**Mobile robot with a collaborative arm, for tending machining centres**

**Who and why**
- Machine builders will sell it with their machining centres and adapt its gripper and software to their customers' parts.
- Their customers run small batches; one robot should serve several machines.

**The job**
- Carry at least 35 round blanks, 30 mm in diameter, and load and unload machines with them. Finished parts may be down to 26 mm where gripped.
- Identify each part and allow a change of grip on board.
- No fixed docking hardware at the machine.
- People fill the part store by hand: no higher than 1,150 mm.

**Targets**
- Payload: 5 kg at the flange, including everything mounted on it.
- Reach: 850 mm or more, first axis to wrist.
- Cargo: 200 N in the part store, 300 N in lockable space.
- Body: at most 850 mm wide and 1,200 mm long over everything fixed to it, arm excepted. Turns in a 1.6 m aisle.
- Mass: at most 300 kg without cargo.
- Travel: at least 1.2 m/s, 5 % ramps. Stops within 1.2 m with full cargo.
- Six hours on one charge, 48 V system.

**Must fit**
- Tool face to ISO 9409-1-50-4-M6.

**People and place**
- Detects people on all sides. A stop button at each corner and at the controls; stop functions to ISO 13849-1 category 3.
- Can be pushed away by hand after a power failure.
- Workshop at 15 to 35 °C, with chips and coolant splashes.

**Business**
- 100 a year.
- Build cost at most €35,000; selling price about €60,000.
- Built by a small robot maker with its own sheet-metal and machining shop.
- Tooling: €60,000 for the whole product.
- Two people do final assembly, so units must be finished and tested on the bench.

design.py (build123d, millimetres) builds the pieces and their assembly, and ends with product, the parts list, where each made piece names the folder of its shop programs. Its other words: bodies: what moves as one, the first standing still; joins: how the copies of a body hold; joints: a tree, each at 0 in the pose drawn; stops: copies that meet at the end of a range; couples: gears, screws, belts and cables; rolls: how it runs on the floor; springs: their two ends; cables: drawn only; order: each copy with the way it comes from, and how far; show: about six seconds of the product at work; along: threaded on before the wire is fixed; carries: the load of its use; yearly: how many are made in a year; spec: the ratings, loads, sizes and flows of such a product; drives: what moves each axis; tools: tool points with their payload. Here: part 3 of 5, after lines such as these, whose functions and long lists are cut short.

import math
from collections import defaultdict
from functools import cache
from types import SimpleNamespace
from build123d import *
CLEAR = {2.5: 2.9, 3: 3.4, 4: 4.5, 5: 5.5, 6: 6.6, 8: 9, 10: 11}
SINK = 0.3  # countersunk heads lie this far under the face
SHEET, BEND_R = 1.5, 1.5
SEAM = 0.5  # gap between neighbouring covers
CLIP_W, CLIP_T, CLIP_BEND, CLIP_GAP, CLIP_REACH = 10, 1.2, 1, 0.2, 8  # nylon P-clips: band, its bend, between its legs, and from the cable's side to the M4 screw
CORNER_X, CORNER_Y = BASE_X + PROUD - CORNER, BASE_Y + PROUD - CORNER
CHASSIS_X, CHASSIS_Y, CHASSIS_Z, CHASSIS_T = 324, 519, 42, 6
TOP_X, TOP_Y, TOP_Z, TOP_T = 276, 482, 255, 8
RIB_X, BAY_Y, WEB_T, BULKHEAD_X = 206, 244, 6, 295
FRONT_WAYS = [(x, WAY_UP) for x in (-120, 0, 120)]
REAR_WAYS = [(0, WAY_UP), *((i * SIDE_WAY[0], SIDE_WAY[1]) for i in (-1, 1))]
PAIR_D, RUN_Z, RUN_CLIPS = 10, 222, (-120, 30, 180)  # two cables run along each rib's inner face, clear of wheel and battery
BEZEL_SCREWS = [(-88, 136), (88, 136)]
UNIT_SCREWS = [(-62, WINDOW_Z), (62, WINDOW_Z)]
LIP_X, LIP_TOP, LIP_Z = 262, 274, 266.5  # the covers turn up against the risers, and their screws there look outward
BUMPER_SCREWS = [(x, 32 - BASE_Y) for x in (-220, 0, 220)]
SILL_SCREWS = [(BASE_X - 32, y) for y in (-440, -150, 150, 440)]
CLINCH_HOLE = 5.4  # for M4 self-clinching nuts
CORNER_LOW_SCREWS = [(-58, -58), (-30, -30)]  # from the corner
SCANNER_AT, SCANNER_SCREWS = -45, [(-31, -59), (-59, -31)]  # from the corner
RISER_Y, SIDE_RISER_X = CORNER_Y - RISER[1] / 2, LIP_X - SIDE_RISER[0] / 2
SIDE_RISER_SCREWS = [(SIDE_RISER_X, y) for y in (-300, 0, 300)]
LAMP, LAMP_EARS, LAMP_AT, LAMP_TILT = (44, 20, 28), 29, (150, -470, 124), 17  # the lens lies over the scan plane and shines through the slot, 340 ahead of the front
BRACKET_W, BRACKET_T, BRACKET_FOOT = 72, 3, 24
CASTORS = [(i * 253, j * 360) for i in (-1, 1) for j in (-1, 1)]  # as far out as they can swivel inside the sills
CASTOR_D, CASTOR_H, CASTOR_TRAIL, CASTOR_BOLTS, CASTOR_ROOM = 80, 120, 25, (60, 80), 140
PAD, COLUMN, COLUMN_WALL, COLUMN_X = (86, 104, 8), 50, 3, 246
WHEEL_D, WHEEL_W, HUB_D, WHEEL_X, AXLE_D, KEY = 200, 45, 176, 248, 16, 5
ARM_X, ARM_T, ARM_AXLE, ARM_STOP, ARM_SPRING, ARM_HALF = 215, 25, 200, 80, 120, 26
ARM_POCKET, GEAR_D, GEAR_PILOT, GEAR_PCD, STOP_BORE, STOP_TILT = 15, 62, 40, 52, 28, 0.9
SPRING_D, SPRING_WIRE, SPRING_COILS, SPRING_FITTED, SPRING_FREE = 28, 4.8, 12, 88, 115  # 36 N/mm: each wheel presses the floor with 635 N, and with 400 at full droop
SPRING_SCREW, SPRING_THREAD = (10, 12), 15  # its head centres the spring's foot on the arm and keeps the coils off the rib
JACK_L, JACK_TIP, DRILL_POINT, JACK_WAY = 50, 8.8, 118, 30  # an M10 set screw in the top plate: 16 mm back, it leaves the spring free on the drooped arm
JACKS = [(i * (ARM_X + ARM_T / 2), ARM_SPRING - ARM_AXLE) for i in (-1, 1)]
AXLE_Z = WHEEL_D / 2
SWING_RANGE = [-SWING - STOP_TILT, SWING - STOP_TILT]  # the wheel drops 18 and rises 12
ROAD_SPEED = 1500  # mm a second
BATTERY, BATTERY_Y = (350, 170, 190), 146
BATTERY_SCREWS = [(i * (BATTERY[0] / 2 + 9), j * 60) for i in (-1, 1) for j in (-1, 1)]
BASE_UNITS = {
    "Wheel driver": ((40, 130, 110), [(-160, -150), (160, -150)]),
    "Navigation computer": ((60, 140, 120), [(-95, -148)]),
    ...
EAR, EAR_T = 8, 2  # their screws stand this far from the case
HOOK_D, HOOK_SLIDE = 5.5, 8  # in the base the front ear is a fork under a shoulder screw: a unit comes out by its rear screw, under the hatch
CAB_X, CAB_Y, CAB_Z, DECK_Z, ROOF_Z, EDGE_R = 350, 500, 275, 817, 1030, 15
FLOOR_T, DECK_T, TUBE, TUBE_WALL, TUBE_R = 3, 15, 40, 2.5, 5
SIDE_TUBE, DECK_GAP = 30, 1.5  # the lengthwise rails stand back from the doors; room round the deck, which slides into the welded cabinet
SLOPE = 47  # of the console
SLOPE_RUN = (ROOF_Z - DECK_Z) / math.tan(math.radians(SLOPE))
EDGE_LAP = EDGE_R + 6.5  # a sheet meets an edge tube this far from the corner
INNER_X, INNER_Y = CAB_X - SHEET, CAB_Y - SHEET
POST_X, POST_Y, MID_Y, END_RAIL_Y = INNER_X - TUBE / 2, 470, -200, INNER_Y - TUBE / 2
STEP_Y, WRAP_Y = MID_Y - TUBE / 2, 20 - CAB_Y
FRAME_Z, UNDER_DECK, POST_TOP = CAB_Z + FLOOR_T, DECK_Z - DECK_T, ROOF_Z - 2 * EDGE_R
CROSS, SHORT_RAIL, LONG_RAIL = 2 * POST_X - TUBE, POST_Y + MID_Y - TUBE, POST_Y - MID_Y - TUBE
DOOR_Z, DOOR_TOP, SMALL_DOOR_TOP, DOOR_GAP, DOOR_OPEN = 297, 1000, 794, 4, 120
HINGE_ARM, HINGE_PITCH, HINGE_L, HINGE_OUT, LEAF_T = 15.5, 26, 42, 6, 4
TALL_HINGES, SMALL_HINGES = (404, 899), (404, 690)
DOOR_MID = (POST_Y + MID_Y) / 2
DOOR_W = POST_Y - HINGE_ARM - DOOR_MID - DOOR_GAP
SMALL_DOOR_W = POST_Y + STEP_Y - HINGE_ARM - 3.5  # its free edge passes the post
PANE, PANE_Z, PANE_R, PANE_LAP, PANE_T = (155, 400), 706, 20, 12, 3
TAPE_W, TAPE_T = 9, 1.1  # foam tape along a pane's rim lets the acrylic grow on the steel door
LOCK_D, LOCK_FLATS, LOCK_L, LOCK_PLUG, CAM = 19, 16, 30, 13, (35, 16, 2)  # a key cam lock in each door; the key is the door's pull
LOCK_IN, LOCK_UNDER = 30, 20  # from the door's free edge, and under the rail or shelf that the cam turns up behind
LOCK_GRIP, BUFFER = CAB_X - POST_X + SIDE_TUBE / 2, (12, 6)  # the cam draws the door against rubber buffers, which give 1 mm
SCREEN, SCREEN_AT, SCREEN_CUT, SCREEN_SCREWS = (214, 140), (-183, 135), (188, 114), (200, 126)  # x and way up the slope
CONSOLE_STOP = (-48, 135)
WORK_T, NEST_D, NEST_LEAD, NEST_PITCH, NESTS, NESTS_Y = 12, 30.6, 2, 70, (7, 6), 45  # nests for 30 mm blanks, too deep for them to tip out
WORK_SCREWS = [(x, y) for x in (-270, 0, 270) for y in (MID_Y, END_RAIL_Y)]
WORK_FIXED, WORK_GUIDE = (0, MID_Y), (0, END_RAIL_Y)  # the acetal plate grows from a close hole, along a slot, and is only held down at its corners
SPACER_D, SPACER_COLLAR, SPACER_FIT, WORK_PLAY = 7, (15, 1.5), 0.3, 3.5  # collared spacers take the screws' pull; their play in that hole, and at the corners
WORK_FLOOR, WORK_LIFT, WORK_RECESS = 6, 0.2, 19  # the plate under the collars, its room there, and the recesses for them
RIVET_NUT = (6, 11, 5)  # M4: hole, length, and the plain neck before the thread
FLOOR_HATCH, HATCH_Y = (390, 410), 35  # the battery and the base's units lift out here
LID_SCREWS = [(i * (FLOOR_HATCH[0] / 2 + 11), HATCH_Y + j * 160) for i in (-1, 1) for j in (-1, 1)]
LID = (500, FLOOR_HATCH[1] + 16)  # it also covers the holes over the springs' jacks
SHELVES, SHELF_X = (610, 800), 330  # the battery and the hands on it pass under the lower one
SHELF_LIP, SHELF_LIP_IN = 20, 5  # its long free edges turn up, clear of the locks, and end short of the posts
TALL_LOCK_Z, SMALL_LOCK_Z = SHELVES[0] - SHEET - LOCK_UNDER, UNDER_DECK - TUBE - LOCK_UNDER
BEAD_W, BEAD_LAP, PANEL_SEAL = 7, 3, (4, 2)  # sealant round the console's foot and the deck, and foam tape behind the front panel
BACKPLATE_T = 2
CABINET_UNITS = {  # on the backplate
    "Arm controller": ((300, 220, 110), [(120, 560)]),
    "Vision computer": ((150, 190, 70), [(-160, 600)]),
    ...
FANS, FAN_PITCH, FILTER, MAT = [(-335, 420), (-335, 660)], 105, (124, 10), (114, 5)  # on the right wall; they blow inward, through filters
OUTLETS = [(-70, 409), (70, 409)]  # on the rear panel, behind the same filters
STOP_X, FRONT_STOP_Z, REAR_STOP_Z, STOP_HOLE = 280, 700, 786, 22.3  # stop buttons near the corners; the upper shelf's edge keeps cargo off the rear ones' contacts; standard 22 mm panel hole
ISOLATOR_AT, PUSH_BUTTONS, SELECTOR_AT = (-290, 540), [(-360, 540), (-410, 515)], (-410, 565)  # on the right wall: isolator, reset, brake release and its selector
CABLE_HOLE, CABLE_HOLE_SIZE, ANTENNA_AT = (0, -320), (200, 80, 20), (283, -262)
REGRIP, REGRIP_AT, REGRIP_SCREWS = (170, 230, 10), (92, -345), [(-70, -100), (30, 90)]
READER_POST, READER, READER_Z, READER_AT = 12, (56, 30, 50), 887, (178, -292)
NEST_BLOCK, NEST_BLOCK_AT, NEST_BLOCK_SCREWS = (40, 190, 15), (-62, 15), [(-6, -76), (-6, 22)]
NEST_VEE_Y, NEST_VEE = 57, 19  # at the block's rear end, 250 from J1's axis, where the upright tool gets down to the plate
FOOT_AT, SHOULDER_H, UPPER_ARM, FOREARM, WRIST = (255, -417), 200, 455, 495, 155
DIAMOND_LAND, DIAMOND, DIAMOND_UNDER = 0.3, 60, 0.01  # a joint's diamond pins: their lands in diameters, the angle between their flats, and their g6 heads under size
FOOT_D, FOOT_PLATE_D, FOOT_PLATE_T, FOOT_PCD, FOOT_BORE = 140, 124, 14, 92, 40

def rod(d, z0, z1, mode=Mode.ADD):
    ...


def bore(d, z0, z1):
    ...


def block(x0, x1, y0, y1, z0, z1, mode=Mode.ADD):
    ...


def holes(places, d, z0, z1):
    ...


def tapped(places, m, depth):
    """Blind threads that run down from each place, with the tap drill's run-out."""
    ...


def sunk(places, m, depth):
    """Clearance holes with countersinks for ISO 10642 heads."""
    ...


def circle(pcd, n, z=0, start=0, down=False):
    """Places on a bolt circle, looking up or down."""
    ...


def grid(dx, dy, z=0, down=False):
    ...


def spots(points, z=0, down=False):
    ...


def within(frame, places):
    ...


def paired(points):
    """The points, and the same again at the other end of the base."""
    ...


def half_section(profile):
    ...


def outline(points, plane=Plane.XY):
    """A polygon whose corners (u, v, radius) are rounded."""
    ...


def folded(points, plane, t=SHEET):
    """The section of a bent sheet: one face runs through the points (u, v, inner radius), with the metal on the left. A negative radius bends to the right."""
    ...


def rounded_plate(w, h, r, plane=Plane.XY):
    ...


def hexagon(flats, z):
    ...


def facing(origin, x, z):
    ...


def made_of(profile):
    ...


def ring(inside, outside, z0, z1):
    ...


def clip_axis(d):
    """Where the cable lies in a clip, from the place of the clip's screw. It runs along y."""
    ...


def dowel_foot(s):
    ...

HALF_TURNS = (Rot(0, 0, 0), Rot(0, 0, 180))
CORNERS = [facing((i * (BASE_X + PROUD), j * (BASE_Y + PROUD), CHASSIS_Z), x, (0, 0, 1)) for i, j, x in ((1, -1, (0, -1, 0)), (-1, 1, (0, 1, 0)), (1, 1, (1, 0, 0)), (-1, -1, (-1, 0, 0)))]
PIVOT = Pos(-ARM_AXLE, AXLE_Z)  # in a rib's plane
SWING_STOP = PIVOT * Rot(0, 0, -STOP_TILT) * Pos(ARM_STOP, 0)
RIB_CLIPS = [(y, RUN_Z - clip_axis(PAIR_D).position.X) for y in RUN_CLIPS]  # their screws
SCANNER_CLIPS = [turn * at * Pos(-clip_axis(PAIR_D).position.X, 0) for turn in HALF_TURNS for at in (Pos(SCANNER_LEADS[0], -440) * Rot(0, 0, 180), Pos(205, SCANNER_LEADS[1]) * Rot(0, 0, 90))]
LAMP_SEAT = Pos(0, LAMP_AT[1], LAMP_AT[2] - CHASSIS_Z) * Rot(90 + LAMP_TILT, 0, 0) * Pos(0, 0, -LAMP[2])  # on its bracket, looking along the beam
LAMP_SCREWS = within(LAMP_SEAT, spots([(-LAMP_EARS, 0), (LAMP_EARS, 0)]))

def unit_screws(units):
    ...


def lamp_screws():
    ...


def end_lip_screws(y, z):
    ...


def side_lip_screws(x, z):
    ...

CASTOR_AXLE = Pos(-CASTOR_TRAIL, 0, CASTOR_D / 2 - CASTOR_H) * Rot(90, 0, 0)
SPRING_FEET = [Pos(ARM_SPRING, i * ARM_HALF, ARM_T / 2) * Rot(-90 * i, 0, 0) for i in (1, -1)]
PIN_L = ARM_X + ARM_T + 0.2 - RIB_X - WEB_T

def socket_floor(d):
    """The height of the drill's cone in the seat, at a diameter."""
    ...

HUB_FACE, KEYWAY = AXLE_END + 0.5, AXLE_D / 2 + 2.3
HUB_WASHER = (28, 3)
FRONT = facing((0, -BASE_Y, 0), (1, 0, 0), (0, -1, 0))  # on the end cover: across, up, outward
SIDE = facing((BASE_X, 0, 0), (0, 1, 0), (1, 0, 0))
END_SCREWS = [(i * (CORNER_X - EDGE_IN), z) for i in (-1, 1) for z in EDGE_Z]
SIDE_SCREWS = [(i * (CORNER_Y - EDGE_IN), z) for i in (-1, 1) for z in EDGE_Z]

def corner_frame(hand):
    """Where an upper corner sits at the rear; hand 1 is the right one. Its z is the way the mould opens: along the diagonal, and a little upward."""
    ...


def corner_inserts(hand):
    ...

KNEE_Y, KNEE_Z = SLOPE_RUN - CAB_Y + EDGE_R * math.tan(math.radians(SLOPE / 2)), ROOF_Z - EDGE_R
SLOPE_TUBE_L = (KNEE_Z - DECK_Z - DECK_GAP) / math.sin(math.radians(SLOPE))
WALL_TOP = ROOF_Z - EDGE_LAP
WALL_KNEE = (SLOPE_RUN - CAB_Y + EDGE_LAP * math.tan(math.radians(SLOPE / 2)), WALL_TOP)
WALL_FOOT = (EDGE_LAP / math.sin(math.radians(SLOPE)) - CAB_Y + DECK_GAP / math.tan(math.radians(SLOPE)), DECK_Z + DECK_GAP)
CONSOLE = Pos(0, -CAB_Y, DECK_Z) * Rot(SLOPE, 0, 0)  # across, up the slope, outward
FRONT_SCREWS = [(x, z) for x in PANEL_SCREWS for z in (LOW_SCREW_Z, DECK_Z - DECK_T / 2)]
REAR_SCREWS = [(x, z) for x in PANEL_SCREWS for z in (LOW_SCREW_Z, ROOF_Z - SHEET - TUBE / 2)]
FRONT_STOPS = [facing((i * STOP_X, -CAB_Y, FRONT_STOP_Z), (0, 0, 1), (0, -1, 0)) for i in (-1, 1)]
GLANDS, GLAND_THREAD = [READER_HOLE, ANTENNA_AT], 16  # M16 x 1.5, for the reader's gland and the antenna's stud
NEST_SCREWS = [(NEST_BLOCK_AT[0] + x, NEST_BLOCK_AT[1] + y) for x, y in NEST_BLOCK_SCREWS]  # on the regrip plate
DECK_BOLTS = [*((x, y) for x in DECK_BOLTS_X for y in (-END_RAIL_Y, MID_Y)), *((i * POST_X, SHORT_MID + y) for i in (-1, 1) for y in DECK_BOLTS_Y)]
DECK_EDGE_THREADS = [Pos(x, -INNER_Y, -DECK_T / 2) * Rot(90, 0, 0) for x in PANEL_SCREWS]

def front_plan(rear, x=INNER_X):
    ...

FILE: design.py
@cache
def make_hatch_lid():
    with BuildPart() as lid:
        extrude(rounded_plate(*LID, 8, Plane((0, HATCH_Y, 0))), SHEET)
        holes(LID_SCREWS, CLEAR[4], 0, SHEET)
        holes([(-120, HATCH_Y)], 25, 0, SHEET)  # for a finger
    return lid.part


REBATE = (INNER_X - DECK_GAP + 0.2, INNER_Y - DECK_GAP, EDGE_R - SHEET - DECK_GAP)  # in the deck's front edge, running out round the corners: x, y and radius


def panel_seal_section():
    """The foam tape in that rebate. It is drawn free: the front panel squeezes it by a quarter."""
    x, y, r = REBATE[0] + PANEL_SEAL[1], REBATE[1] + PANEL_SEAL[1], REBATE[2]
    return folded([(-x, WRAP_Y), (-x, -y, r), (x, -y, r), (x, WRAP_Y)], Plane.XY, PANEL_SEAL[1])


@cache
def make_panel_seal():
    with BuildPart() as tape:
        extrude(panel_seal_section(), -PANEL_SEAL[0])
    return tape.part


@cache
def make_deck_sealant():
    """One bead closes the gap under step wall, cheek and console, and runs on between the deck and the side walls."""
    step, left = STEP_Y - SHEET - BEAD_LAP, WALL_FOOT[0] + 4
    outside = [(INNER_X, step), (BEAD_LAP, step), (BEAD_LAP, -INNER_Y, EDGE_R), (-INNER_X, -INNER_Y, EDGE_R - SHEET), (-INNER_X, left)]
    inside = [(BEAD_W - INNER_X, left), (BEAD_W - INNER_X, BEAD_W - INNER_Y, EDGE_R - SHEET - BEAD_W), (BEAD_LAP - BEAD_W, BEAD_W - INNER_Y, EDGE_R - BEAD_W), (BEAD_LAP - BEAD_W, STEP_Y), (INNER_X, STEP_Y)]
    with BuildPart() as bead:
        extrude(outline(outside + inside), DECK_GAP)
        for side, end in ((1, STEP_Y), (-1, left)):
            block(side * INNER_X, side * (INNER_X - DECK_GAP), WRAP_Y, end, 0, -PANEL_SEAL[0])
    return bead.part


@cache
def make_deck():
    notch, rear = POST_X - TUBE / 2 - DECK_GAP, STEP_Y - DECK_GAP
    with BuildPart() as deck:
        extrude(outline(front_plan(rear, INNER_X - DECK_GAP) + [(notch, rear), (notch, STEP_Y + TUBE), (-notch, STEP_Y + TUBE), (-notch, rear)]), -DECK_T)
        extrude(rounded_plate(200, 150, 20, Plane((SCREEN_AT[0], -345, 0))), -DECK_T, mode=Mode.SUBTRACT)  # under the console
        extrude(panel_seal_section(), -PANEL_SEAL[0], mode=Mode.SUBTRACT)
        holes(DECK_BOLTS, 8, 0, -DECK_T)
        with Locations(FOOT_AT):
            bore(FOOT_BORE, 0, -DECK_T)
            holes(circle(FOOT_PCD, 4, start=45), CLEAR[8], 0, -DECK_T)
            holes(circle(FOOT_PCD, 2), 5.98, 0, -DECK_T)
        holes(within(Pos(*REGRIP_AT), spots(REGRIP_SCREWS + NEST_SCREWS)), 5, 0, -DECK_T)
        holes([READER_AT], CLEAR[6], 0, -DECK_T)
        holes(GLANDS, GLAND_THREAD, 0, -DECK_T)
        tapped(DECK_EDGE_THREADS, 4, 9)
    return deck.part


@cache
def make_front_panel():
    with BuildPart() as panel:
        extrude(folded([(-CAB_X, WRAP_Y), (-CAB_X, -CAB_Y, EDGE_R - SHEET), (CAB_X, -CAB_Y, EDGE_R - SHEET), (CAB_X, WRAP_Y)], Plane.XY.offset(CAB_Z)), DECK_Z - CAB_Z)
        holes([Pos(x, -CAB_Y, z) * Rot(90, 0, 0) for x, z in FRONT_SCREWS], CLEAR[4], 0, -SHEET)
        holes(FRONT_STOPS, STOP_HOLE, 1, -3)
    return panel.part


@cache
def make_rear_panel():
    with BuildPart() as panel:
        extrude(outline([(-CAB_X, CAB_Z), (CAB_X, CAB_Z), (CAB_X, ROOF_Z, EDGE_R), (-CAB_X, ROOF_Z, EDGE_R)]), SHEET)
        holes(REAR_SCREWS, CLEAR[4], 0, SHEET)
        holes([(i * STOP_X, REAR_STOP_Z) for i in (-1, 1)], STOP_HOLE, 0, SHEET)
        for x, z in OUTLETS:
            holes(within(Pos(x, z), grid(FAN_PITCH, FAN_PITCH)), CLINCH_HOLE, 0, SHEET)
            for k in range(-4, 5):  # air leaves here
                extrude(rounded_plate(2 * math.sqrt(56**2 - (12 * k) ** 2), 7, 3.4, Plane((x, z + 12 * k, 0))), SHEET, mode=Mode.SUBTRACT)
    return panel.part


DOOR_HINGES = {"small": (HINGE_ARM - POST_Y, 1, SMALL_HINGES), "front": (MID_Y + HINGE_ARM, 1, TALL_HINGES), "rear": (POST_Y - HINGE_ARM, -1, TALL_HINGES)}  # y of the pin, way to the door, heights


@cache
def make_left_wall():
    """x runs along the cabinet, y is the height over the floor."""
    low, edge = DOOR_Z - DOOR_GAP, DOOR_GAP / 2
    tall, small = (DOOR_HINGES["front"][0] - edge, DOOR_HINGES["rear"][0] + edge), (DOOR_HINGES["small"][0] - edge, DOOR_HINGES["small"][0] + SMALL_DOOR_W + edge + DOOR_GAP)
    with BuildPart() as wall:
        extrude(outline([(WRAP_Y + SEAM, CAB_Z), (INNER_Y, CAB_Z), (INNER_Y, WALL_TOP), (tall[1], WALL_TOP), (tall[1], low, 3), (tall[0], low, 3), (tall[0], WALL_TOP), WALL_KNEE, WALL_FOOT, (WRAP_Y + SEAM, WALL_FOOT[1])]), SHEET)
        extrude(outline([(small[0], low, 3), (small[1], low, 3), (small[1], SMALL_DOOR_TOP + DOOR_GAP, 12), (small[0], SMALL_DOOR_TOP + DOOR_GAP, 12)]), SHEET, mode=Mode.SUBTRACT)
        holes([(y - way * HINGE_ARM, z + k * HINGE_PITCH / 2) for y, way, heights in DOOR_HINGES.values() for z in heights for k in (-1, 1)], CLEAR[4], 0, SHEET)
    return wall.part


@cache
def make_right_wall():
    with BuildPart() as wall:
        extrude(outline([(WRAP_Y + SEAM, CAB_Z), (INNER_Y, CAB_Z), (INNER_Y, WALL_TOP), (STEP_Y, WALL_TOP), (STEP_Y, DECK_Z), (WRAP_Y + SEAM, DECK_Z)]), SHEET)
        holes([ISOLATOR_AT, *PUSH_BUTTONS, SELECTOR_AT], STOP_HOLE, 0, SHEET)
        for y, z in FANS:
            holes(within(Pos(y, z), grid(FAN_PITCH, FAN_PITCH)), CLEAR[4], 0, SHEET)
            for k in range(-4, 5):
                extrude(rounded_plate(2 * math.sqrt(56**2 - (12 * k) ** 2), 7, 3.4, Plane((y, z + 12 * k, 0))), SHEET, mode=Mode.SUBTRACT)
    return wall.part


@cache
def make_roof():
    foot, left, right = (CONSOLE * Pos(0, 3.5, 0)).position, EDGE_LAP - CAB_X, CAB_X - EDGE_LAP
    with BuildPart() as roof:
        extrude(folded([(INNER_Y, ROOF_Z), (SLOPE_RUN - CAB_Y, ROOF_Z, BEND_R), (foot.Y, foot.Z)], Plane.YZ.offset(left)), right - left)
        block(-EDGE_LAP, CAB_X, -CAB_Y, STEP_Y, DECK_Z, ROOF_Z + 1, Mode.SUBTRACT)
        extrude(rounded_plate(*SCREEN_CUT, 3, Plane(CONSOLE * Pos(*SCREEN_AT))), 3, both=True, mode=Mode.SUBTRACT)
        holes(within(CONSOLE * Pos(*SCREEN_AT), grid(*SCREEN_SCREWS)), CLEAR[3], 0, -SHEET)
        holes([CONSOLE * Pos(*CONSOLE_STOP)], STOP_HOLE, 0, -SHEET)
        holes(WORK_SCREWS, CLEAR[4], ROOF_Z, ROOF_Z - SHEET)
    return roof.part


@cache
def make_step_wall():
    with BuildPart() as wall:
        extrude(outline([(0, DECK_Z + DECK_GAP), (CAB_X, DECK_Z + DECK_GAP), (CAB_X, ROOF_Z, EDGE_R), (0, ROOF_Z)]), SHEET)
    return wall.part

@cache
def make_console_cheek():
    with BuildPart() as cheek:
        extrude(outline([(WALL_FOOT[0] + 2, WALL_FOOT[1]), (STEP_Y, WALL_FOOT[1]), (STEP_Y, WALL_TOP), WALL_KNEE, (WALL_FOOT[0] + 2, WALL_FOOT[1] + 2)]), SHEET)
    return cheek.part


NEST_PLACES = [(NEST_PITCH * (i - (NESTS[0] - 1) / 2), NESTS_Y + NEST_PITCH * (j - (NESTS[1] - 1) / 2)) for j in range(NESTS[1]) for i in range(NESTS[0])]


@cache
def make_work_plate():
    x, front, rear = CAB_X - 18, SLOPE_RUN - CAB_Y + 6, CAB_Y - 8
    with BuildPart() as plate:
        extrude(outline([(-x, front, 8), (-8, front, 8), (-8, STEP_Y + 2, 8), (x, STEP_Y + 2, 8), (x, rear, 8), (-x, rear, 8)]), WORK_T)
        holes(NEST_PLACES, NEST_D, 0, WORK_T)
        with Locations(*spots(NEST_PLACES, WORK_T)):
            Cone(NEST_D / 2 - 1, NEST_D / 2 + NEST_LEAD, NEST_LEAD + 1, align=(Align.CENTER, Align.CENTER, Align.MAX), mode=Mode.SUBTRACT)  # lead-in
        holes(WORK_SCREWS, WORK_RECESS, WORK_FLOOR, WORK_T)
        holes([WORK_FIXED], SPACER_D + SPACER_FIT, 0, WORK_FLOOR)
        holes([at for at in WORK_SCREWS if at not in (WORK_FIXED, WORK_GUIDE)], SPACER_D + WORK_PLAY, 0, WORK_FLOOR)
        with BuildSketch(), Locations(WORK_GUIDE):
            SlotOverall(SPACER_D + WORK_PLAY, SPACER_D + SPACER_FIT, rotation=90)
        extrude(amount=WORK_FLOOR, mode=Mode.SUBTRACT)
    return plate.part


SPACER_NECK = WORK_FLOOR + WORK_LIFT
SPACER_H = SPACER_NECK + SPACER_COLLAR[1]
SPACER_PROFILE = [(CLEAR[4], 0), (SPACER_D, 0, 0.3), (SPACER_D, SPACER_NECK), (SPACER_COLLAR[0], SPACER_NECK), (SPACER_COLLAR[0], SPACER_H, 0.3), (CLEAR[4], SPACER_H)]


@cache
def make_work_plate_spacer():
    return made_of(SPACER_PROFILE)


@cache
def make_backplate():
    with BuildPart() as plate:
        block(4 - INNER_X, INNER_X - 4, FRAME_Z + TUBE + 6, UNDER_DECK - TUBE - 6, 0, BACKPLATE_T)
        holes(unit_screws(CABINET_UNITS), CLINCH_HOLE, 0, BACKPLATE_T)
        holes([(x, 725) for x in (-280, -20)] + [(x, 365) for x in (40, 240)], 44, 0, BACKPLATE_T)  # air
    return plate.part


@cache
def make_shelf():
    half, lock, lip = LONG_RAIL / 2, DOOR_GAP / 2 + LOCK_IN, SHELF_X + BEND_R
    with BuildPart() as shelf:
        extrude(folded([(half, -25), (half, 0, BEND_R), (-half, 0, BEND_R), (-half, -25)], Plane.YZ), SHELF_X, both=True)
        extrude(folded([(lip, SHELF_LIP), (lip, 0, -BEND_R), (-lip, 0, -BEND_R), (-lip, SHELF_LIP)], Plane.XZ), half - SHELF_LIP_IN, both=True)
        for j in (-1, 1):  # the tall doors' cams turn up through these slots of the lower shelf
            block(LOCK_GRIP - CAB_X, LOCK_GRIP - CAB_X + 2 * CAM[2], j * (lock - CAM[1] / 2 - 2), j * (lock + CAM[0] - 3), 0, -SHEET, Mode.SUBTRACT)
    return shelf.part


# ---------------------------------------------------------------- doors: x runs from the hinge pin, y is the height, z = 0 is the outer face
def lock_x(width):
    return width + DOOR_GAP / 2 - LOCK_IN


def barrel_section(play=0):
    with BuildSketch() as shape:
        Circle((LOCK_D + play) / 2)
        Rectangle(LOCK_FLATS + play, 2 * LOCK_D, mode=Mode.INTERSECT)
    return shape.sketch


def door(width, top, hinges, corner, lock_z):
    """A flat leaf; a tall one has a stiffening flange at its free edge."""
    edge, low, high = DOOR_GAP / 2, FRAME_Z + TUBE + 6, min(top - 8, UNDER_DECK - TUBE - 6 if top < DECK_Z else top)
    free = width + edge
    with BuildPart() as leaf:
        extrude(outline([(edge, DOOR_Z, 2), (free, DOOR_Z, 2), (free, top, corner), (edge, top, corner)]), -SHEET)
        if top > DECK_Z:
            block(free - 5, free, low - 2, high + 2, 0, -SHEET, Mode.SUBTRACT)  # reliefs
            extrude(folded([(free, -13), (free, 0, BEND_R), (free - 8, 0)], Plane.XZ.offset(-low)), low - high)
        holes([(HINGE_ARM, z + k * HINGE_PITCH / 2) for z in hinges for k in (-1, 1)], CLINCH_HOLE, 0, -SHEET)
        extrude(Pos(lock_x(width), lock_z) * barrel_section(0.3), -SHEET, mode=Mode.SUBTRACT)
    return leaf.part


PANE_X = DOOR_W / 2 + DOOR_GAP / 2


@cache
def make_tall_door():
    with BuildPart() as leaf:
        add(door(DOOR_W, DOOR_TOP, TALL_HINGES, 2, TALL_LOCK_Z))
        extrude(rounded_plate(*PANE, PANE_R, Plane((PANE_X, PANE_Z, 0))), -SHEET, mode=Mode.SUBTRACT)
    return leaf.part


@cache
def make_tall_door_mirrored():
    with BuildPart() as leaf:
        add(mirror(make_tall_door(), Plane.YZ, mode=Mode.PRIVATE))
    return leaf.part


@cache
def make_small_door():
    with BuildPart() as leaf:
        add(mirror(door(SMALL_DOOR_W, SMALL_DOOR_TOP, SMALL_HINGES, 9, SMALL_LOCK_Z), Plane.YZ, mode=Mode.PRIVATE))
    return leaf.part


@cache
def make_pane():
    with BuildPart() as pane:
        extrude(rounded_plate(PANE[0] + 2 * PANE_LAP, PANE[1] + 2 * PANE_LAP, PANE_R), PANE_T)
    return pane.part


@cache
def make_pane_tape():
    w, h = (side + 2 * PANE_LAP for side in PANE)
    with BuildPart() as tape:
        with BuildSketch():
            RectangleRounded(w, h, PANE_R)
            RectangleRounded(w - 2 * TAPE_W, h - 2 * TAPE_W, PANE_R - TAPE_W / 2, mode=Mode.SUBTRACT)
        extrude(amount=TAPE_T)
    return tape.part


def hinge_leaf(way):
    """The pin runs along y, over z = 0; way 1 has the middle knuckle, way -1 the outer ones and the pin."""
    half, knuckle = HINGE_L / 2, HINGE_L / 6
    with BuildPart() as leaf:
        extrude(outline([(way * 2, -half), (way * 24, -half, 4), (way * 24, half, 4), (way * 2, half)]), LEAF_T)
        with Locations(Pos(0, 0, HINGE_OUT) * Rot(90, 0, 0)):
            if way > 0:
                rod(10.5, 0.1 - knuckle, knuckle - 0.1)
                bore(4.1, -half, half)
                bore(11.5, knuckle - 0.1, half)
                bore(11.5, 0.1 - knuckle, -half)
            else:
                rod(10.5, -half, half)
                bore(11.5, -knuckle, knuckle)
                rod(4, -half, half)
        if way < 0:  # two lugs stop the door's leaf
            swung = Pos(0, HINGE_OUT) * Rot(0, 0, DOOR_OPEN)
            face = [tuple((swung * Pos(t, LEAF_T - HINGE_OUT)).position)[:2] for t in (4, 8)]
            for y in (-knuckle, half):
                extrude(outline([*face, (-9.5, LEAF_T), (-4, LEAF_T)], Plane.XZ.offset(-y)), half - knuckle)
        sunk(spots([(way * HINGE_ARM, k * HINGE_PITCH / 2) for k in (-1, 1)], LEAF_T), 4, LEAF_T)
    return leaf.part


@cache
def make_hinge_frame_leaf():
    return hinge_leaf(-1)


@cache
def make_hinge_door_leaf():
    return hinge_leaf(1)


@cache
def make_door_lock():
    with BuildPart() as lock:
        extrude(barrel_section(), -LOCK_L)
        revolve(half_section([(0, 0), (LOCK_D + 4, 0), (LOCK_D + 4, 1.5, 1), (0, 1.5)]), Axis.Z)
        bore(LOCK_PLUG + 0.1, -LOCK_L, 1.5)
    return lock.part


@cache
def make_door_lock_nut():
    with BuildPart() as nut:
        extrude(hexagon(22, -SHEET), -3)
        bore(LOCK_D, -SHEET, -SHEET - 3)
    return nut.part


@cache
def make_door_lock_cam():
    """The plug with its cranked cam, which points up when the door is locked."""
    (long, wide, t), root = CAM, -LOCK_L - 0.2
    with BuildPart() as cam:
        rod(LOCK_PLUG, root, 1.5)
        block(-1.1, 1.1, -3.9, 3.9, 1.5, -14, Mode.SUBTRACT)  # keyway
        rod(wide, root, root - t)
        extrude(folded([(0, root - t), (10, root - t, -1), (10, -LOCK_GRIP - t, 1), (long, -LOCK_GRIP - t)], Plane.YZ, t), wide / 2, both=True)
        extrude(hexagon(8, root - t), -3)
    return cam.part


@cache
def make_door_buffer():
    """It is drawn free."""
    return made_of([(0, 0), (BUFFER[0], 0), (BUFFER[0] - 2, -BUFFER[1]), (0, -BUFFER[1])])


@cache
def make_touch_panel():
    with BuildPart() as panel:
        extrude(rounded_plate(*SCREEN, 5), 6)
        chamfer(panel.faces().sort_by(Axis.Z)[-1].edges(), 1.2)
        extrude(rounded_plate(SCREEN_CUT[0] - 1, SCREEN_CUT[1] - 1, 3), -32)
        extrude(rounded_plate(SCREEN[0] - 24, SCREEN[1] - 26, 2, Plane.XY.offset(4)), 2, mode=Mode.SUBTRACT)
        holes(grid(*SCREEN_SCREWS), 3, 0, 5)
    return panel.part


@cache
def make_touch_glass():
    with BuildPart() as glass:
        extrude(rounded_plate(SCREEN[0] - 26.4, SCREEN[1] - 28.4, 1, Plane.XY.offset(4)), 1.5)
    return glass.part


@cache
def make_fan():
    with BuildPart() as fan:
        extrude(rounded_plate(120, 120, 7), 25)
        bore(115, 0, 25)
        rod(44, 0, 25)
        with Locations((0, 0, 12.5)), PolarLocations(39, 7):
            Box(40, 22, 1.5, rotation=(35, 0, 0))
        for d in range(58, 112, 17):  # finger guard
            add(ring(d, d + 3, 23, 25))
        with Locations((0, 0, 24)):
            for angle in (45, -45):
                Box(118, 3, 2, rotation=(0, 0, angle))
        holes(grid(FAN_PITCH, FAN_PITCH), 4, 0, 12)
    return fan.part


@cache
def make_fan_filter():
    """z = 0 lies on the wall. The louvre sheds splashes downward; it clips out for a new mat, and is drawn as one with its frame"""
    side, t = FILTER
    with BuildPart() as frame:
        extrude(rounded_plate(side, side, 8), t)
        bore(MAT[0], 0, MAT[1])
        for k in range(-4, 5):
            with Locations(Pos(0, 12 * k, (MAT[1] + t) / 2) * Rot(45, 0, 0)):
                Box(2 * math.sqrt(55**2 - (12 * abs(k) + 4) ** 2), 6, 13, mode=Mode.SUBTRACT)
        holes(grid(FAN_PITCH, FAN_PITCH), CLEAR[4], 0, t)
    return frame.part


@cache
def make_filter_mat():
    with BuildPart() as mat:
        rod(MAT[0], 0, MAT[1])
    return mat.part


@cache
def make_regrip_plate():
    """The arm stands a part down before the vee and pushes it in."""
    with BuildPart() as plate:
        u, v, cut = REGRIP[0] / 2, REGRIP[1] / 2, 17  # the rear is cut back for the reader's post and gland
        extrude(outline([(-u, -v, 10), (u, -v, 10), (u, 25, 6), (u - cut, 25 + cut, 6), (u - cut, v, 10), (-u, v, 10)]), REGRIP[2])
        holes(NEST_SCREWS, CLEAR[5], 0, REGRIP[2])
        sunk(spots(REGRIP_SCREWS, REGRIP[2]), 5, REGRIP[2])
    return plate.part


@cache
def make_nest_block():
    w, l, h = NEST_BLOCK
    vee = [(w / 2, NEST_VEE_Y - NEST_VEE), (w / 2 - NEST_VEE, NEST_VEE_Y, 2), (w / 2, NEST_VEE_Y + NEST_VEE)]
    with BuildPart() as nest:  # a fence with a vee that squares the part
        extrude(outline([(-w / 2, -l / 2, 3), (w / 2, -l / 2, 3), *vee, (w / 2, l / 2, 3), (-w / 2, l / 2, 3)]), h)
        sunk(spots(NEST_BLOCK_SCREWS, h), 5, h)
    return nest.part


@cache
def make_reader_post():
    h = READER_Z - DECK_Z
    with BuildPart() as post:
        rod(READER_POST, 0, h)
        tapped([Pos(0, 0, h), Rot(180, 0, 0)], 6, 13)
    return post.part


@cache
def make_code_reader():
    w, l, h = READER
    with BuildPart() as reader:
        extrude(rounded_plate(w, h, 6, Plane((0, l / 2, h / 2), x_dir=(1, 0, 0), z_dir=(0, -1, 0))), l)
        block(-18, 18, -l / 2, 1.5 - l / 2, h - 20, h - 7, Mode.SUBTRACT)  # window
        rod(6, 0, -10)
    return reader.part


# ---------------------------------------------------------------- standard parts
def socket_screw(m, length, head, key, key_depth):
    with BuildPart() as screw:
        revolve(outline([(0, -length), (0.4 * m, -length), (m / 2, 0.1 * m - length), *head], Plane.XZ), Axis.Z)
        extrude(hexagon(key, head[-1][1]), -key_depth, mode=Mode.SUBTRACT)
    return screw.part


@cache
def make_cap_screw(m, length):
    d, key = {2.5: (4.5, 2), 3: (5.5, 2.5), 4: (7, 3), 5: (8.5, 4), 6: (10, 5), 8: (13, 6), 10: (16, 8)}[m]
    return socket_screw(m, length, [(m / 2, 0), (d / 2, 0), (d / 2, 0.9 * m), (d / 2 - 0.1 * m, m), (0, m)], key, 0.55 * m)


@cache
def make_button_screw(m, length):
    r, h, key = 0.95 * m, 0.55 * m, {3: 2, 4: 2.5}[m]
    return socket_screw(m, length, [(m / 2, 0), (r, 0), (r, 0.5 * h, 0.3 * h), (0.45 * r, h), (0, h)], key, 0.6 * h)


@cache
def make_countersunk_screw(m, length):
    return socket_screw(m, length, [(m / 2, -0.62 * m), (1.12 * m, 0), (0, 0)], {4: 2.5, 5: 3, 6: 4}[m], 0.4 * m)


@cache
def make_tapping_screw(d, length):
    with BuildPart() as screw:
        revolve(outline([(0, -length), (0.35, -length), (d / 2, 2.8 - length), (d / 2, 0), (3.3, 0), (3.3, 2.9, 1.4), (0, 2.9)], Plane.XZ), Axis.Z)
        block(-1.6, 1.6, -0.4, 0.4, 1.4, 3, Mode.SUBTRACT)
        block(-0.4, 0.4, -1.6, 1.6, 1.4, 3, Mode.SUBTRACT)
    return screw.part


@cache
def make_shoulder_screw():
    top = EAR_T + 0.1
    with BuildPart() as screw:  # DIN 923 M4
        revolve(half_section([(0, -5), (4, -5, 0.4), (4, -1), (3, -1), (3, 0), (HOOK_D, 0), (HOOK_D, top), (8.5, top), (8.5, top + 2.4, 0.4), (0, top + 2.4)]), Axis.Z)
        block(-5, 5, -0.5, 0.5, top + 1.2, top + 3, Mode.SUBTRACT)
    return screw.part


@cache
def make_cable_gland():
    with BuildPart() as gland:
        add(made_of([(0, -8), (GLAND_THREAD, -8), (GLAND_THREAD, 0), (15.2, 0), (15.2, 5.5), (21.2, 5.5), (21.2, 19), (15.2, 25), (0, 25)]))
        extrude(hexagon(19, 0), 3.5)
        bore(7.2, -8, 25)
    return gland.part


@cache
def make_rivet_nut():
    d, length, neck = RIVET_NUT  # drawn without the bulge that setting raises behind the wall
    return made_of([(CLEAR[4], 0), (d, 0), (d, -length), (4, -length), (4, -neck), (CLEAR[4], -neck)])


@cache
def make_clinch_nut():
    return made_of([(4, -0.9), (5.4, -0.9), (5.4, 0), (7.9, 0), (7.9, 2), (4, 2)])


@cache
def make_pivot_nut():
    with BuildPart() as nut:
        extrude(hexagon(16, 0), 8.4)
        rod(15, 0, 11)
        bore(10, 0, 11)
    return nut.part


@cache
def make_jack_screw():
    with BuildPart() as screw:
        revolve(half_section([(0, -JACK_L), (10, -JACK_L, (10 - JACK_TIP) / 2), (10, 0), (0, 0)]), Axis.Z)
        extrude(hexagon(5, 0), -5, mode=Mode.SUBTRACT)
    return screw.part


@cache
def make_jack_nut():
    with BuildPart() as nut:
        extrude(hexagon(16, 0), 5)
        bore(10, 0, 5)
    return nut.part


@cache
def make_cable_clip(d):
    """The cable lies over the origin."""
    r, b, screw = (d + CLIP_T) / 2, CLIP_BEND + CLIP_T / 2, d / 2 + CLIP_REACH  # to the middle of the band: the loop, and the upper leg's bend
    loop, leg, end = r + CLIP_T / 2, 1.5 * CLIP_T + CLIP_GAP, screw + CLIP_W / 2
    fall = math.degrees(math.asin((loop - leg - b) / (r + b)))
    knee = (r + b) * math.cos(math.radians(fall))
    with BuildPart() as band:
        with BuildLine(Plane.XZ) as path:
            Line((end, CLIP_T / 2), (0, CLIP_T / 2))
            CenterArc((0, loop), r, -90, -270 - fall)
            CenterArc((knee, leg + b), b, 180 - fall, 90 + fall)
            Line((knee, leg), (end, leg))
        with BuildSketch(Plane(origin=(end, 0, CLIP_T / 2), x_dir=(0, 1, 0), z_dir=(-1, 0, 0))):
            Rectangle(CLIP_W, CLIP_T)
        sweep(path=path.line)
        holes([(screw, 0)], 4.4, -5, 5)
        fillet(band.edges().filter_by(Axis.Z).group_by(Axis.X)[-1], 0.4 * CLIP_W)
    return band.part


@cache
def make_dowel(d, length):
    return made_of([(0, 0), (d, 0, 0.5), (d, length, 0.5), (0, length)])


@cache
def make_diamond_pin(s):
    """Its round shank is pressed into the reducer. The pilots centre flange and link, so its head bears only along the bolt circle and is relieved across it."""
    d, length = s.dowel
    head, shank = d - DIAMOND_UNDER, s.out_z - dowel_foot(s)
    land, slope = DIAMOND_LAND * d / 2, math.tan(math.radians(DIAMOND / 2))
    tip = math.sqrt(head**2 / 4 - land**2) + land / slope
    with BuildPart() as pin:
        revolve(half_section([(0, 0), (d, 0, 0.5), (d, shank), (head, shank), (head, length, 0.5), (0, length)]), Axis.Z)
        with BuildSketch(Plane.XY.offset(shank)) as flats:
            Circle(d)
            Polygon((tip * slope, 0), (0, tip), (-tip * slope, 0), (0, -tip), align=None, mode=Mode.SUBTRACT)
        extrude(flats.sketch, length, mode=Mode.SUBTRACT)
    return pin.part


# ---------------------------------------------------------------- assembly: every copy gets its place, its body and its step
PLACES, BODIES, JOINS, JOINTS, STOPS, COUPLES, DRIVES = defaultdict(list), defaultdict(list), [], [], [], [], []
UP, DOWN, FLIP = (0, 0, 1), (0, 0, -1), Rot(180, 0, 0)
SCREW_NAMES = {"cap": "Cap screw", "button": "Button screw", "countersunk": "Countersunk screw", "tapping": "Tapping screw"}
SCREWS = set()


def xyz(at):
    return [round(c, 4) for c in at.position]


def heading(at, way=UP):
    return [round(c, 6) + 0.0 for c in (at * Pos(*way)).position - at.position]


def place(name, body, *places):
    copies = [f"{name}-{len(PLACES[name]) + k + 1}" for k in range(len(places))]
    PLACES[name] += places
    BODIES[body] += copies
    return copies


def put(steps, copies, way, travel):
    steps.append({"put": copies, "from": list(way), "travel": travel})


def fit(steps, name, body, places, travel, way=UP):
    """Places copies, with one step for each side that they come from; way is in the piece's coordinates."""
    copies, sides = place(name, body, *places), defaultdict(list)
    for copy, at in zip(copies, places):
        sides[tuple(heading(at, way))].append(copy)
    for side, together in sides.items():
        put(steps, together, side, travel)
    return copies


def fit_one(steps, name, body, at, travel, way=UP):
    return fit(steps, name, body, [at], travel, way)[0]


def screws(steps, kind, size, body, places, way_out=()):
    """way_out: the moves that take them into the open once they are drawn."""
    SCREWS.add((kind, *size))
    sunk_in, travel = Pos(0, 0, -SINK * (kind == "countersunk")), size[1] + 2
    copies = fit(steps, screw_name(kind, *size), body, [at * sunk_in for at in places], travel)
    if way_out:
        steps[-1] = {"put": copies, "path": [[round(travel * c, 4) for c in heading(places[0])], *map(list, way_out)]}
    return copies


def screw_name(kind, d, length):
    return f"{SCREW_NAMES[kind]} {'M' * (kind != 'tapping')}{d}x{length}"


def dowel_name(d, length):
    return f"Dowel {d}x{length}"


def start(name, body, at):
    """The first piece of a group."""
    copy = place(name, body, at)[0]
    return [{"put": [copy]}], copy


def bring(steps, name, group, way, travel):
    steps.append({"group": name, "steps": group})
    put(steps, ["@" + name], way, travel)


def join(kind, first, *others):
    JOINS.extend([first, other, kind] for other in others)


def hinge(name, on, moves, at, axis, **more):
    JOINTS.append({"name": name, "type": "hinge", "on": on, "moves": moves, "at": xyz(at), "axis": list(axis), **more})


def fit_clips(steps, d, body, places, way_out=()):
    fit(steps, f"Cable clip {d}", body, [at * Pos(clip_axis(d).position.X, 0) for at in places], 12)
    screws(steps, "button", (4, 8), body, [at * Pos(0, 0, 2 * CLIP_T + CLIP_GAP) for at in places], way_out)


def fit_base_units(steps):
    eyes = spots(unit_screws(BASE_UNITS))
    fit(steps, "Shoulder screw", "base", within(ON_CHASSIS, eyes[::2]), 8)
    for name, (size, places) in BASE_UNITS.items():
        for at in within(ON_CHASSIS, spots(places)):
            steps.append({"put": place(name, "base", at), "path": [[0, HOOK_SLIDE, 0], [0, 0, 260]]})
    screws(steps, "cap", (4, 8), "base", within(ON_CHASSIS * Pos(0, 0, EAR_T), eyes[1::2]))


def fit_cabinet_units(steps):
    frame = BACKPLATE * Pos(0, 0, BACKPLATE_T)
    for name, (size, places) in CABINET_UNITS.items():
        units = fit(steps, name, "base", within(frame, spots(places)), 260)
    steps[-1] = {"put": units, "path": [[0, -20, 0], [-140, 0, 0]]}  # the last one stands behind a post, and goes in by the small door
    screws(steps, "cap", (4, 8), "base", within(frame, spots(unit_screws(CABINET_UNITS), EAR_T)))


def fit_switch(steps, name, at):
    switch = fit_one(steps, name, "base", at, 25)
    fit_one(steps, f"{name} nut", "base", at, 20, DOWN)
    join("snap", fit_one(steps, f"{name} contacts", "base", at, 12, DOWN), switch)


def fit_stop_button(steps, at):
    body, head = place("Stop button", "base", at) + place("Stop button head", "base", at)
    put(steps, [body, head], heading(at), 25)
    fit_one(steps, "Stop button nut", "base", at, 20, DOWN)
    join("snap", fit_one(steps, "Stop contacts", "base", at, 12, DOWN), body)


# ---- base
DRIVE_SIDES = {side: turn * facing((0, 0, 0), (0, 1, 0), (1, 0, 0)) for side, turn in zip(("right", "left"), HALF_TURNS)}
ON_CHASSIS = Pos(0, 0, CHASSIS_Z)
BULKHEADS = [turn * facing((0, -BAY_Y, CHASSIS_Z), (1, 0, 0), (0, -1, 0)) for turn in HALF_TURNS]
ORDER, CHASSIS = start("Chassis plate", "base", ON_CHASSIS)
WHEELS, SPRINGS = [], []


def fit_chassis(steps):
    ribs = fit(steps, "Rib", "base", [DRIVE_SIDES["right"] * Pos(0, 0, x) for x in (RIB_X, -RIB_X - WEB_T)], 20, (0, 1, 0))
    walls = fit(steps, "Bulkhead", "base", BULKHEADS, 20)
    top = fit_one(steps, "Top plate", "base", Pos(0, 0, TOP_Z), 20)
    columns = fit(steps, "Castor column", "base", spots([(math.copysign(COLUMN_X, x), y) for x, y in CASTORS], CASTOR_H + PAD[2]), 150, DOWN)
    pads = fit(steps, "Castor pad", "base", spots(CASTORS, CASTOR_H), 120, DOWN)
    join("weld", CHASSIS, *ribs, *walls)
    join("weld", top, *ribs, *walls, *columns)
    for rib in ribs:
        join("weld", rib, *walls)
    for column, pad in zip(columns, pads):
        join("weld", column, pad)
    for wall, at, used in zip(walls, BULKHEADS, (FRONT_WAYS, REAR_WAYS)):
        join("snap", wall, *fit(steps, "Grommet", "base", within(at, spots(used)), 12))
    for i in (-1, 1):
        fit_clips(steps, PAIR_D, "base", [facing((i * RIB_X, y, z), UP, (-i, 0, 0)) for y, z in RIB_CLIPS], [(-20 * i, 0, 0), (0, 0, 60)])
        fit_clips(steps, PAIR_D, "base", [ON_CHASSIS * at for at in SCANNER_CLIPS if at.position.Y * i > 0], [(0, 0, 20), (0, 120 * i, 0)])


def fit_castors(steps):
    for k, at in enumerate(spots(CASTORS, CASTOR_H), 1):
        fork, swivel, wheel = at * Rot(0, 0, -90), f"castor {k} swivel", f"castor {k} wheel"
        parts = place("Castor plate", "base", at) + place("Castor fork", swivel, fork) + place("Castor wheel", wheel, fork * CASTOR_AXLE)
        put(steps, parts, DOWN, 120)
        screws(steps, "cap", (8, 12), "base", within(at, grid(*CASTOR_BOLTS, -3, down=True)))
        hinge(swivel, "base", swivel, at, UP)
        hinge(wheel, swivel, wheel, fork * CASTOR_AXLE, (1, 0, 0))
        WHEELS.append([wheel, parts[2]])


def fit_wheel_drive(steps, side, frame):
    """The left drive is the mirror image of the right one: its arm is turned over."""
    swing, wheel, out = f"{side} swing arm", f"{side} wheel", heading(frame)
    hand = out[0]

    def on_rib(at, z):
        return frame * Pos(hand * at.position.X, at.position.Y, z)

    arm_at, axle, pivot = on_rib(PIVOT, ARM_X) * Rot(0, 0, 90 - 90 * hand), frame * Pos(0, AXLE_Z), on_rib(PIVOT, RIB_X + WEB_T)
    spring_at = arm_at * SPRING_FEET[hand < 0]
    stop = screws(steps, "cap", (10, 20), "base", [on_rib(SWING_STOP, RIB_X + WEB_T)])[0]
    fit_one(steps, "Pivot nut", "base", on_rib(SWING_STOP, RIB_X) * FLIP, 16)
    drive, arm = start("Swing arm", swing, arm_at)
    join("press", fit_one(drive, "Pivot bush", swing, arm_at, 26, DOWN), arm)
    screws(drive, "cap", SPRING_SCREW, swing, [spring_at])
    motor = place("Wheel motor", swing, axle) + place("Wheel motor shaft", wheel, axle)
    put(drive, motor, heading(frame, DOWN), 60)
    screws(drive, "cap", (5, 20), swing, within(axle, circle(GEAR_PCD, 4, ARM_X + ARM_T, start=45)))
    fit_one(drive, "Wheel key", wheel, axle, 6, (1, 0, 0))
    tyre = place("Wheel hub", wheel, axle) + place("Wheel tread", wheel, axle * Pos(0, 0, WHEEL_X + WHEEL_W / 2))
    put(drive, tyre, out, 30)
    fit_one(drive, "Hub washer", wheel, axle * Pos(0, 0, HUB_FACE), 30)
    screws(drive, "cap", (5, 12), wheel, [axle * Pos(0, 0, HUB_FACE + HUB_WASHER[1])])
    bring(steps, f"{side} drive", drive, out, 330)
    fit_one(steps, "Pivot pin", "base", pivot, 35)
    screws(steps, "cap", (10, 50), "base", [pivot * Pos(0, 0, PIN_L + 4)])
    fit_one(steps, "Pivot nut", "base", pivot * Pos(0, 0, -WEB_T) * FLIP, 14)
    seat = spring_at * Pos(0, 0, SPRING_FITTED)  # spring and seat go in free, on the drooped arm; then the jack is run down and locked
    spring = fit_one(steps, "Wheel spring", "base", spring_at, 12)
    fit_one(steps, "Spring seat", "base", seat, 14)
    fit_one(steps, "Jack screw", "base", seat * Pos(0, 0, socket_floor(JACK_TIP) + JACK_L), JACK_L)
    fit_one(steps, "Jack nut", "base", Pos(*JACKS[hand > 0], TOP_Z), 12)
    hinge(swing, "base", swing, pivot, (1, 0, 0), range=SWING_RANGE)
    hinge(wheel, swing, wheel, axle * Pos(0, 0, WHEEL_X), (1, 0, 0))
    STOPS.extend({"joint": swing, "at": end, "between": [arm, stop]} for end in SWING_RANGE)
    SPRINGS.append({"copy": spring, "from": [swing, xyz(spring_at)], "to": ["base", xyz(seat)]})
    DRIVES.append({"joint": wheel, "by": motor, "rated": 17, "peak": 50, "speed": round(math.degrees(ROAD_SPEED / AXLE_Z), -1), "brake": True})
    WHEELS.append([wheel, tyre[1]])


def both_ends(places):
    return [turn * at for turn in HALF_TURNS for at in places]


def fit_lamps(steps):
    for side, i in zip(DRIVE_SIDES, (1, -1)):
        at = ON_CHASSIS * Pos(i * LAMP_AT[0], 0)
        lamp, _ = start("Lamp bracket", "base", at)
        fit_one(lamp, "Spot lamp", "base", at * LAMP_SEAT, 10)
        screws(lamp, "button", (4, 6), "base", [at * eye * Pos(0, 0, 2) for eye in LAMP_SCREWS])
        bring(steps, f"{side} lamp", lamp, UP, 10)
    screws(steps, "button", (4, 8), "base", spots(lamp_screws(), CHASSIS_Z + BRACKET_T))


def fit_bumpers(steps):
    fit(steps, "Bumper", "base", HALF_TURNS, 45, (0, -1, 0))
    fit(steps, "Sill", "base", HALF_TURNS, 45, (1, 0, 0))
    screws(steps, "button", (4, 8), "base", spots(paired(BUMPER_SCREWS + SILL_SCREWS), CHASSIS_Z + SHEET))
    for at in CORNERS:
        steps.append({"put": place("Lower corner", "base", at), "path": [[0, 0, 60], heading(at, (80, 80, 0))]})
    screws(steps, "tapping", (3.5, 13), "base", [at for corner in CORNERS for at in within(corner, spots(CORNER_LOW_SCREWS, -CHASSIS_T, down=True))])
    fit(steps, "Scanner", "base", CORNERS[:2], 50)
    screws(steps, "cap", (4, 20), "base", [at for corner in CORNERS[:2] for at in within(corner, spots(SCANNER_SCREWS, -CHASSIS_T, down=True))])


def fit_risers(steps):
    fit(steps, "Riser", "base", both_ends([Pos(0, -RISER_Y, TOP_Z)]), 10)
    fit(steps, "Side riser", "base", both_ends([Pos(0, 0, TOP_Z)]), 10)
    screws(steps, "countersunk", (5, 30), "base", spots(paired(SIDE_RISER_SCREWS), CAB_Z))


def fit_base_covers(steps):
    """They go on, and come off, with the cabinet in place."""
    for end, unit, turn in zip(("front", "rear"), ("Obstacle camera", "Charging contacts"), HALF_TURNS):
        cover, _ = start("End cover", "base", turn)
        fit_one(cover, "Window bezel", "base", turn * FRONT, 8, DOWN)
        screws(cover, "tapping", (3.5, 9.5), "base", within(turn * FRONT, spots(BEZEL_SCREWS)))
        fit_one(cover, unit, "base", turn * FRONT, 12, DOWN)
        screws(cover, "tapping", (3.5, 9.5), "base", within(turn * FRONT, spots(UNIT_SCREWS, -SHEET - 11, down=True)))
        for name, hand in (("Upper corner", 1), ("Upper corner mirrored", -1)):
            at = turn * HALF_TURNS[1] * corner_frame(hand)
            corner, moulding = start(name, "base", at)
            join("press", moulding, *fit(corner, "Threaded insert", "base", within(at, corner_inserts(hand)), 6))  # melted in
            bring(cover, f"{end} {name.lower()}", corner, heading(turn, (-hand, 0, 0)), 30)
        screws(cover, "button", (4, 6), "base", within(turn * FRONT, spots(END_SCREWS)))
        bring(steps, f"{end} cover", cover, heading(turn * FRONT), 100)
    for side, turn in zip(DRIVE_SIDES, HALF_TURNS):
        fit_one(steps, "Shoulder rail", "base", turn, 110, (1, 0, 0))
        panel, sheet = start("Side panel", "base", turn)
        join("glue", fit_one(panel, "Light strip", "base", turn, 5, DOWN), sheet)
        bring(steps, f"{side} side panel", panel, heading(turn * SIDE), 30)
    screws(steps, "button", (4, 6), "base", both_ends(within(SIDE, spots(SIDE_SCREWS))))
    for turn in HALF_TURNS:
        screws(steps, "button", (4, 8), "base", within(turn, end_lip_screws(-CORNER_Y - SHEET, LIP_Z)), [heading(turn, (0, -60, 0))])
        screws(steps, "button", (4, 8), "base", within(turn, side_lip_screws(LIP_X + SHEET, LIP_Z)), [heading(turn, (110, 0, 0))])


fit_chassis(ORDER)
fit_castors(ORDER)
for _side, _frame in DRIVE_SIDES.items():
    fit_wheel_drive(ORDER, _side, _frame)
fit_base_units(ORDER)
fit_one(ORDER, "Battery", "base", ON_CHASSIS * Pos(0, BATTERY_Y), 220)
screws(ORDER, "cap", (6, 10), "base", within(ON_CHASSIS * Pos(0, BATTERY_Y), spots(BATTERY_SCREWS, 3)))
fit_lamps(ORDER)
fit_bumpers(ORDER)
fit_risers(ORDER)

# ---- cabinet
LOW_RAIL_Z, DECK_RAIL_Z, ROOF_RAIL_Z = FRAME_Z + TUBE / 2, UNDER_DECK - TUBE / 2, ROOF_Z - SHEET - TUBE / 2
BACKPLATE = facing((0, STEP_Y, 0), (1, 0, 0), (0, -1, 0))
ISOLATOR, RESET, RELEASE, SELECTOR, *FILTER_PLACES = (facing((CAB_X, y, z), (0, 1, 0), (1, 0, 0)) for y, z in (ISOLATOR_AT, *PUSH_BUTTONS, SELECTOR_AT, *FANS))
FAN_PLACES = [facing((INNER_X, y, z), (0, -1, 0), (-1, 0, 0)) for y, z in FANS]
OUTLET_PLACES = [facing((x, CAB_Y, z), (-1, 0, 0), (0, 1, 0)) for x, z in OUTLETS]


def across(y, z):
    """The place of a cross rail; its screw holes look to the nearer end of the cabinet."""
    return facing((math.copysign(CROSS / 2, y), y, z), (0, -math.copysign(1, y), 0), (-math.copysign(1, y), 0, 0))


def lengthwise(x, y, z):
    return facing((x, y, z), (-1, 0, 0), (0, 1, 0))


def upright(x):
    """The place of a side wall whose left face lies at x."""
    return facing((x, 0, 0), (0, 1, 0), (1, 0, 0))


def on_end(points, y):
    """Places on the cabinet's front or rear, looking outward."""
    return [Pos(x, y, z) * Rot(-math.copysign(90, y), 0, 0) for x, z in points]


def cabinet_weldment():
    """Gives its steps, its rails, and the lower shelf."""
    steps, floor = start("Cabinet floor", "base", Pos(0, 0, CAB_Z))
    join("press", floor, *fit(steps, "Clinch nut", "base", spots(LID_SCREWS, CAB_Z, down=True), 5))
    posts = {(i, y): fit_one(steps, f"{'Short' if y == -POST_Y else 'Tall'} {'hinge ' * (i < 0)}post", "base", Pos(i * POST_X, y, FRAME_Z), 10) for y in (-POST_Y, MID_Y, POST_Y) for i in (-1, 1)}
    join("weld", floor, *posts.values())
    rails = {}
    for name, z, rows in (("Panel rail", LOW_RAIL_Z, (-POST_Y, MID_Y, POST_Y)), ("Deck rail", DECK_RAIL_Z, (-POST_Y, MID_Y)), ("Roof rail", ROOF_RAIL_Z, (MID_Y, POST_Y))):
        for y in rows:
            rails[name, y] = fit_one(steps, name, "base", across(y if y == MID_Y else math.copysign(END_RAIL_Y, y), z), 60, (-1, 0, 0))
            join("weld", rails[name, y], posts[-1, y], posts[1, y])
    for name, z, ends in (("Short rail", LOW_RAIL_Z, (-POST_Y, MID_Y)), ("Deck side rail", DECK_RAIL_Z, (-POST_Y, MID_Y)), ("Long rail", LOW_RAIL_Z, (MID_Y, POST_Y))):
        for i in (-1, 1):
            rails[name, i] = fit_one(steps, name, "base", lengthwise(i * POST_X, ends[0] + TUBE / 2, z), 60, (-i, 0, 0))
            join("weld", rails[name, i], *(posts[i, y] for y in ends))
    join("weld", floor, *(rails["Panel rail", y] for y in (-POST_Y, MID_Y, POST_Y)))
    nuts = [(rails["Panel rail", -POST_Y], on_end(FRONT_SCREWS[::2], -INNER_Y)), (rails["Panel rail", POST_Y], on_end(REAR_SCREWS[::2], INNER_Y)),
            (rails["Roof rail", POST_Y], on_end(REAR_SCREWS[1::2], INNER_Y) + spots(WORK_SCREWS[1::2], ROOF_Z - SHEET)), (rails["Roof rail", MID_Y], spots(WORK_SCREWS[::2], ROOF_Z - SHEET))]
    for y, (_, _, heights) in zip((-POST_Y, MID_Y, POST_Y), DOOR_HINGES.values()):
        nuts.append((posts[-1, y], [Pos(-INNER_X, y, z + k * HINGE_PITCH / 2) * Rot(0, -90, 0) for z in heights for k in (-1, 1)]))
    for tube, places in nuts:
        join("crimp", tube, *fit(steps, "Rivet nut", "base", places, 12))
    shelves = fit(steps, "Shelf", "base", [Pos(0, DOOR_MID, z) for z in SHELVES], 700, (1, 0, 0))
    for shelf in shelves:
        join("weld", shelf, *(posts[i, y] for i in (-1, 1) for y in (MID_Y, POST_Y)))
    mounting, backplate = start("Backplate", "base", BACKPLATE)
    join("press", backplate, *fit(mounting, "Clinch nut", "base", within(BACKPLATE, spots(unit_screws(CABINET_UNITS), down=True)), 5))
    bring(steps, "backplate", mounting, heading(BACKPLATE), 20)
    join("weld", backplate, posts[-1, MID_Y], posts[1, MID_Y])
    left = fit_one(steps, "Left wall", "base", upright(-CAB_X), 20, DOWN)
    right = fit_one(steps, "Right wall", "base", upright(INNER_X), 20)
    for i, wall in ((-1, left), (1, right)):
        join("weld", wall, *(posts[i, y] for y in (-POST_Y, MID_Y, POST_Y)))
    edge = CAB_X - EDGE_R
    slope = Pos(0, KNEE_Y, KNEE_Z) * Rot(SLOPE, 0, 0) * facing((0, -SLOPE_TUBE_L, 0), UP, (0, 1, 0))
    left_tube, right_tube, console_tube = (fit_one(steps, name, "base", facing((x, y, KNEE_Z), UP, (0, 1, 0)), 40, (1, 0, 0))
                                           for name, x, y in (("Left roof tube", -edge, KNEE_Y), ("Right roof tube", edge, STEP_Y), ("Console tube", -EDGE_R, KNEE_Y)))
    slopes = fit(steps, "Slope tube", "base", [Pos(x, 0, 0) * slope for x in (-edge, -EDGE_R)], 40, (1, 0, 0))
    roof = fit_one(steps, "Roof", "base", Location(), 30)
    cheek = fit_one(steps, "Console cheek", "base", upright(-SHEET), 10)
    step_wall = fit_one(steps, "Step wall", "base", BACKPLATE, 10)
    join("weld", left_tube, left, posts[-1, MID_Y], posts[-1, POST_Y], slopes[0])
    join("weld", right_tube, right, posts[1, MID_Y], posts[1, POST_Y])
    join("weld", roof, left_tube, right_tube, console_tube, *slopes, rails["Roof rail", MID_Y], rails["Roof rail", POST_Y], step_wall)
    join("weld", cheek, console_tube, slopes[1], step_wall)
    join("weld", step_wall, posts[1, MID_Y], rails["Roof rail", MID_Y])
    join("snap", floor, *fit(steps, "Edge trim", "base", spots(paired([CABLE_HOLE]), CAB_Z), 12))
    return steps, rails, shelves[0]
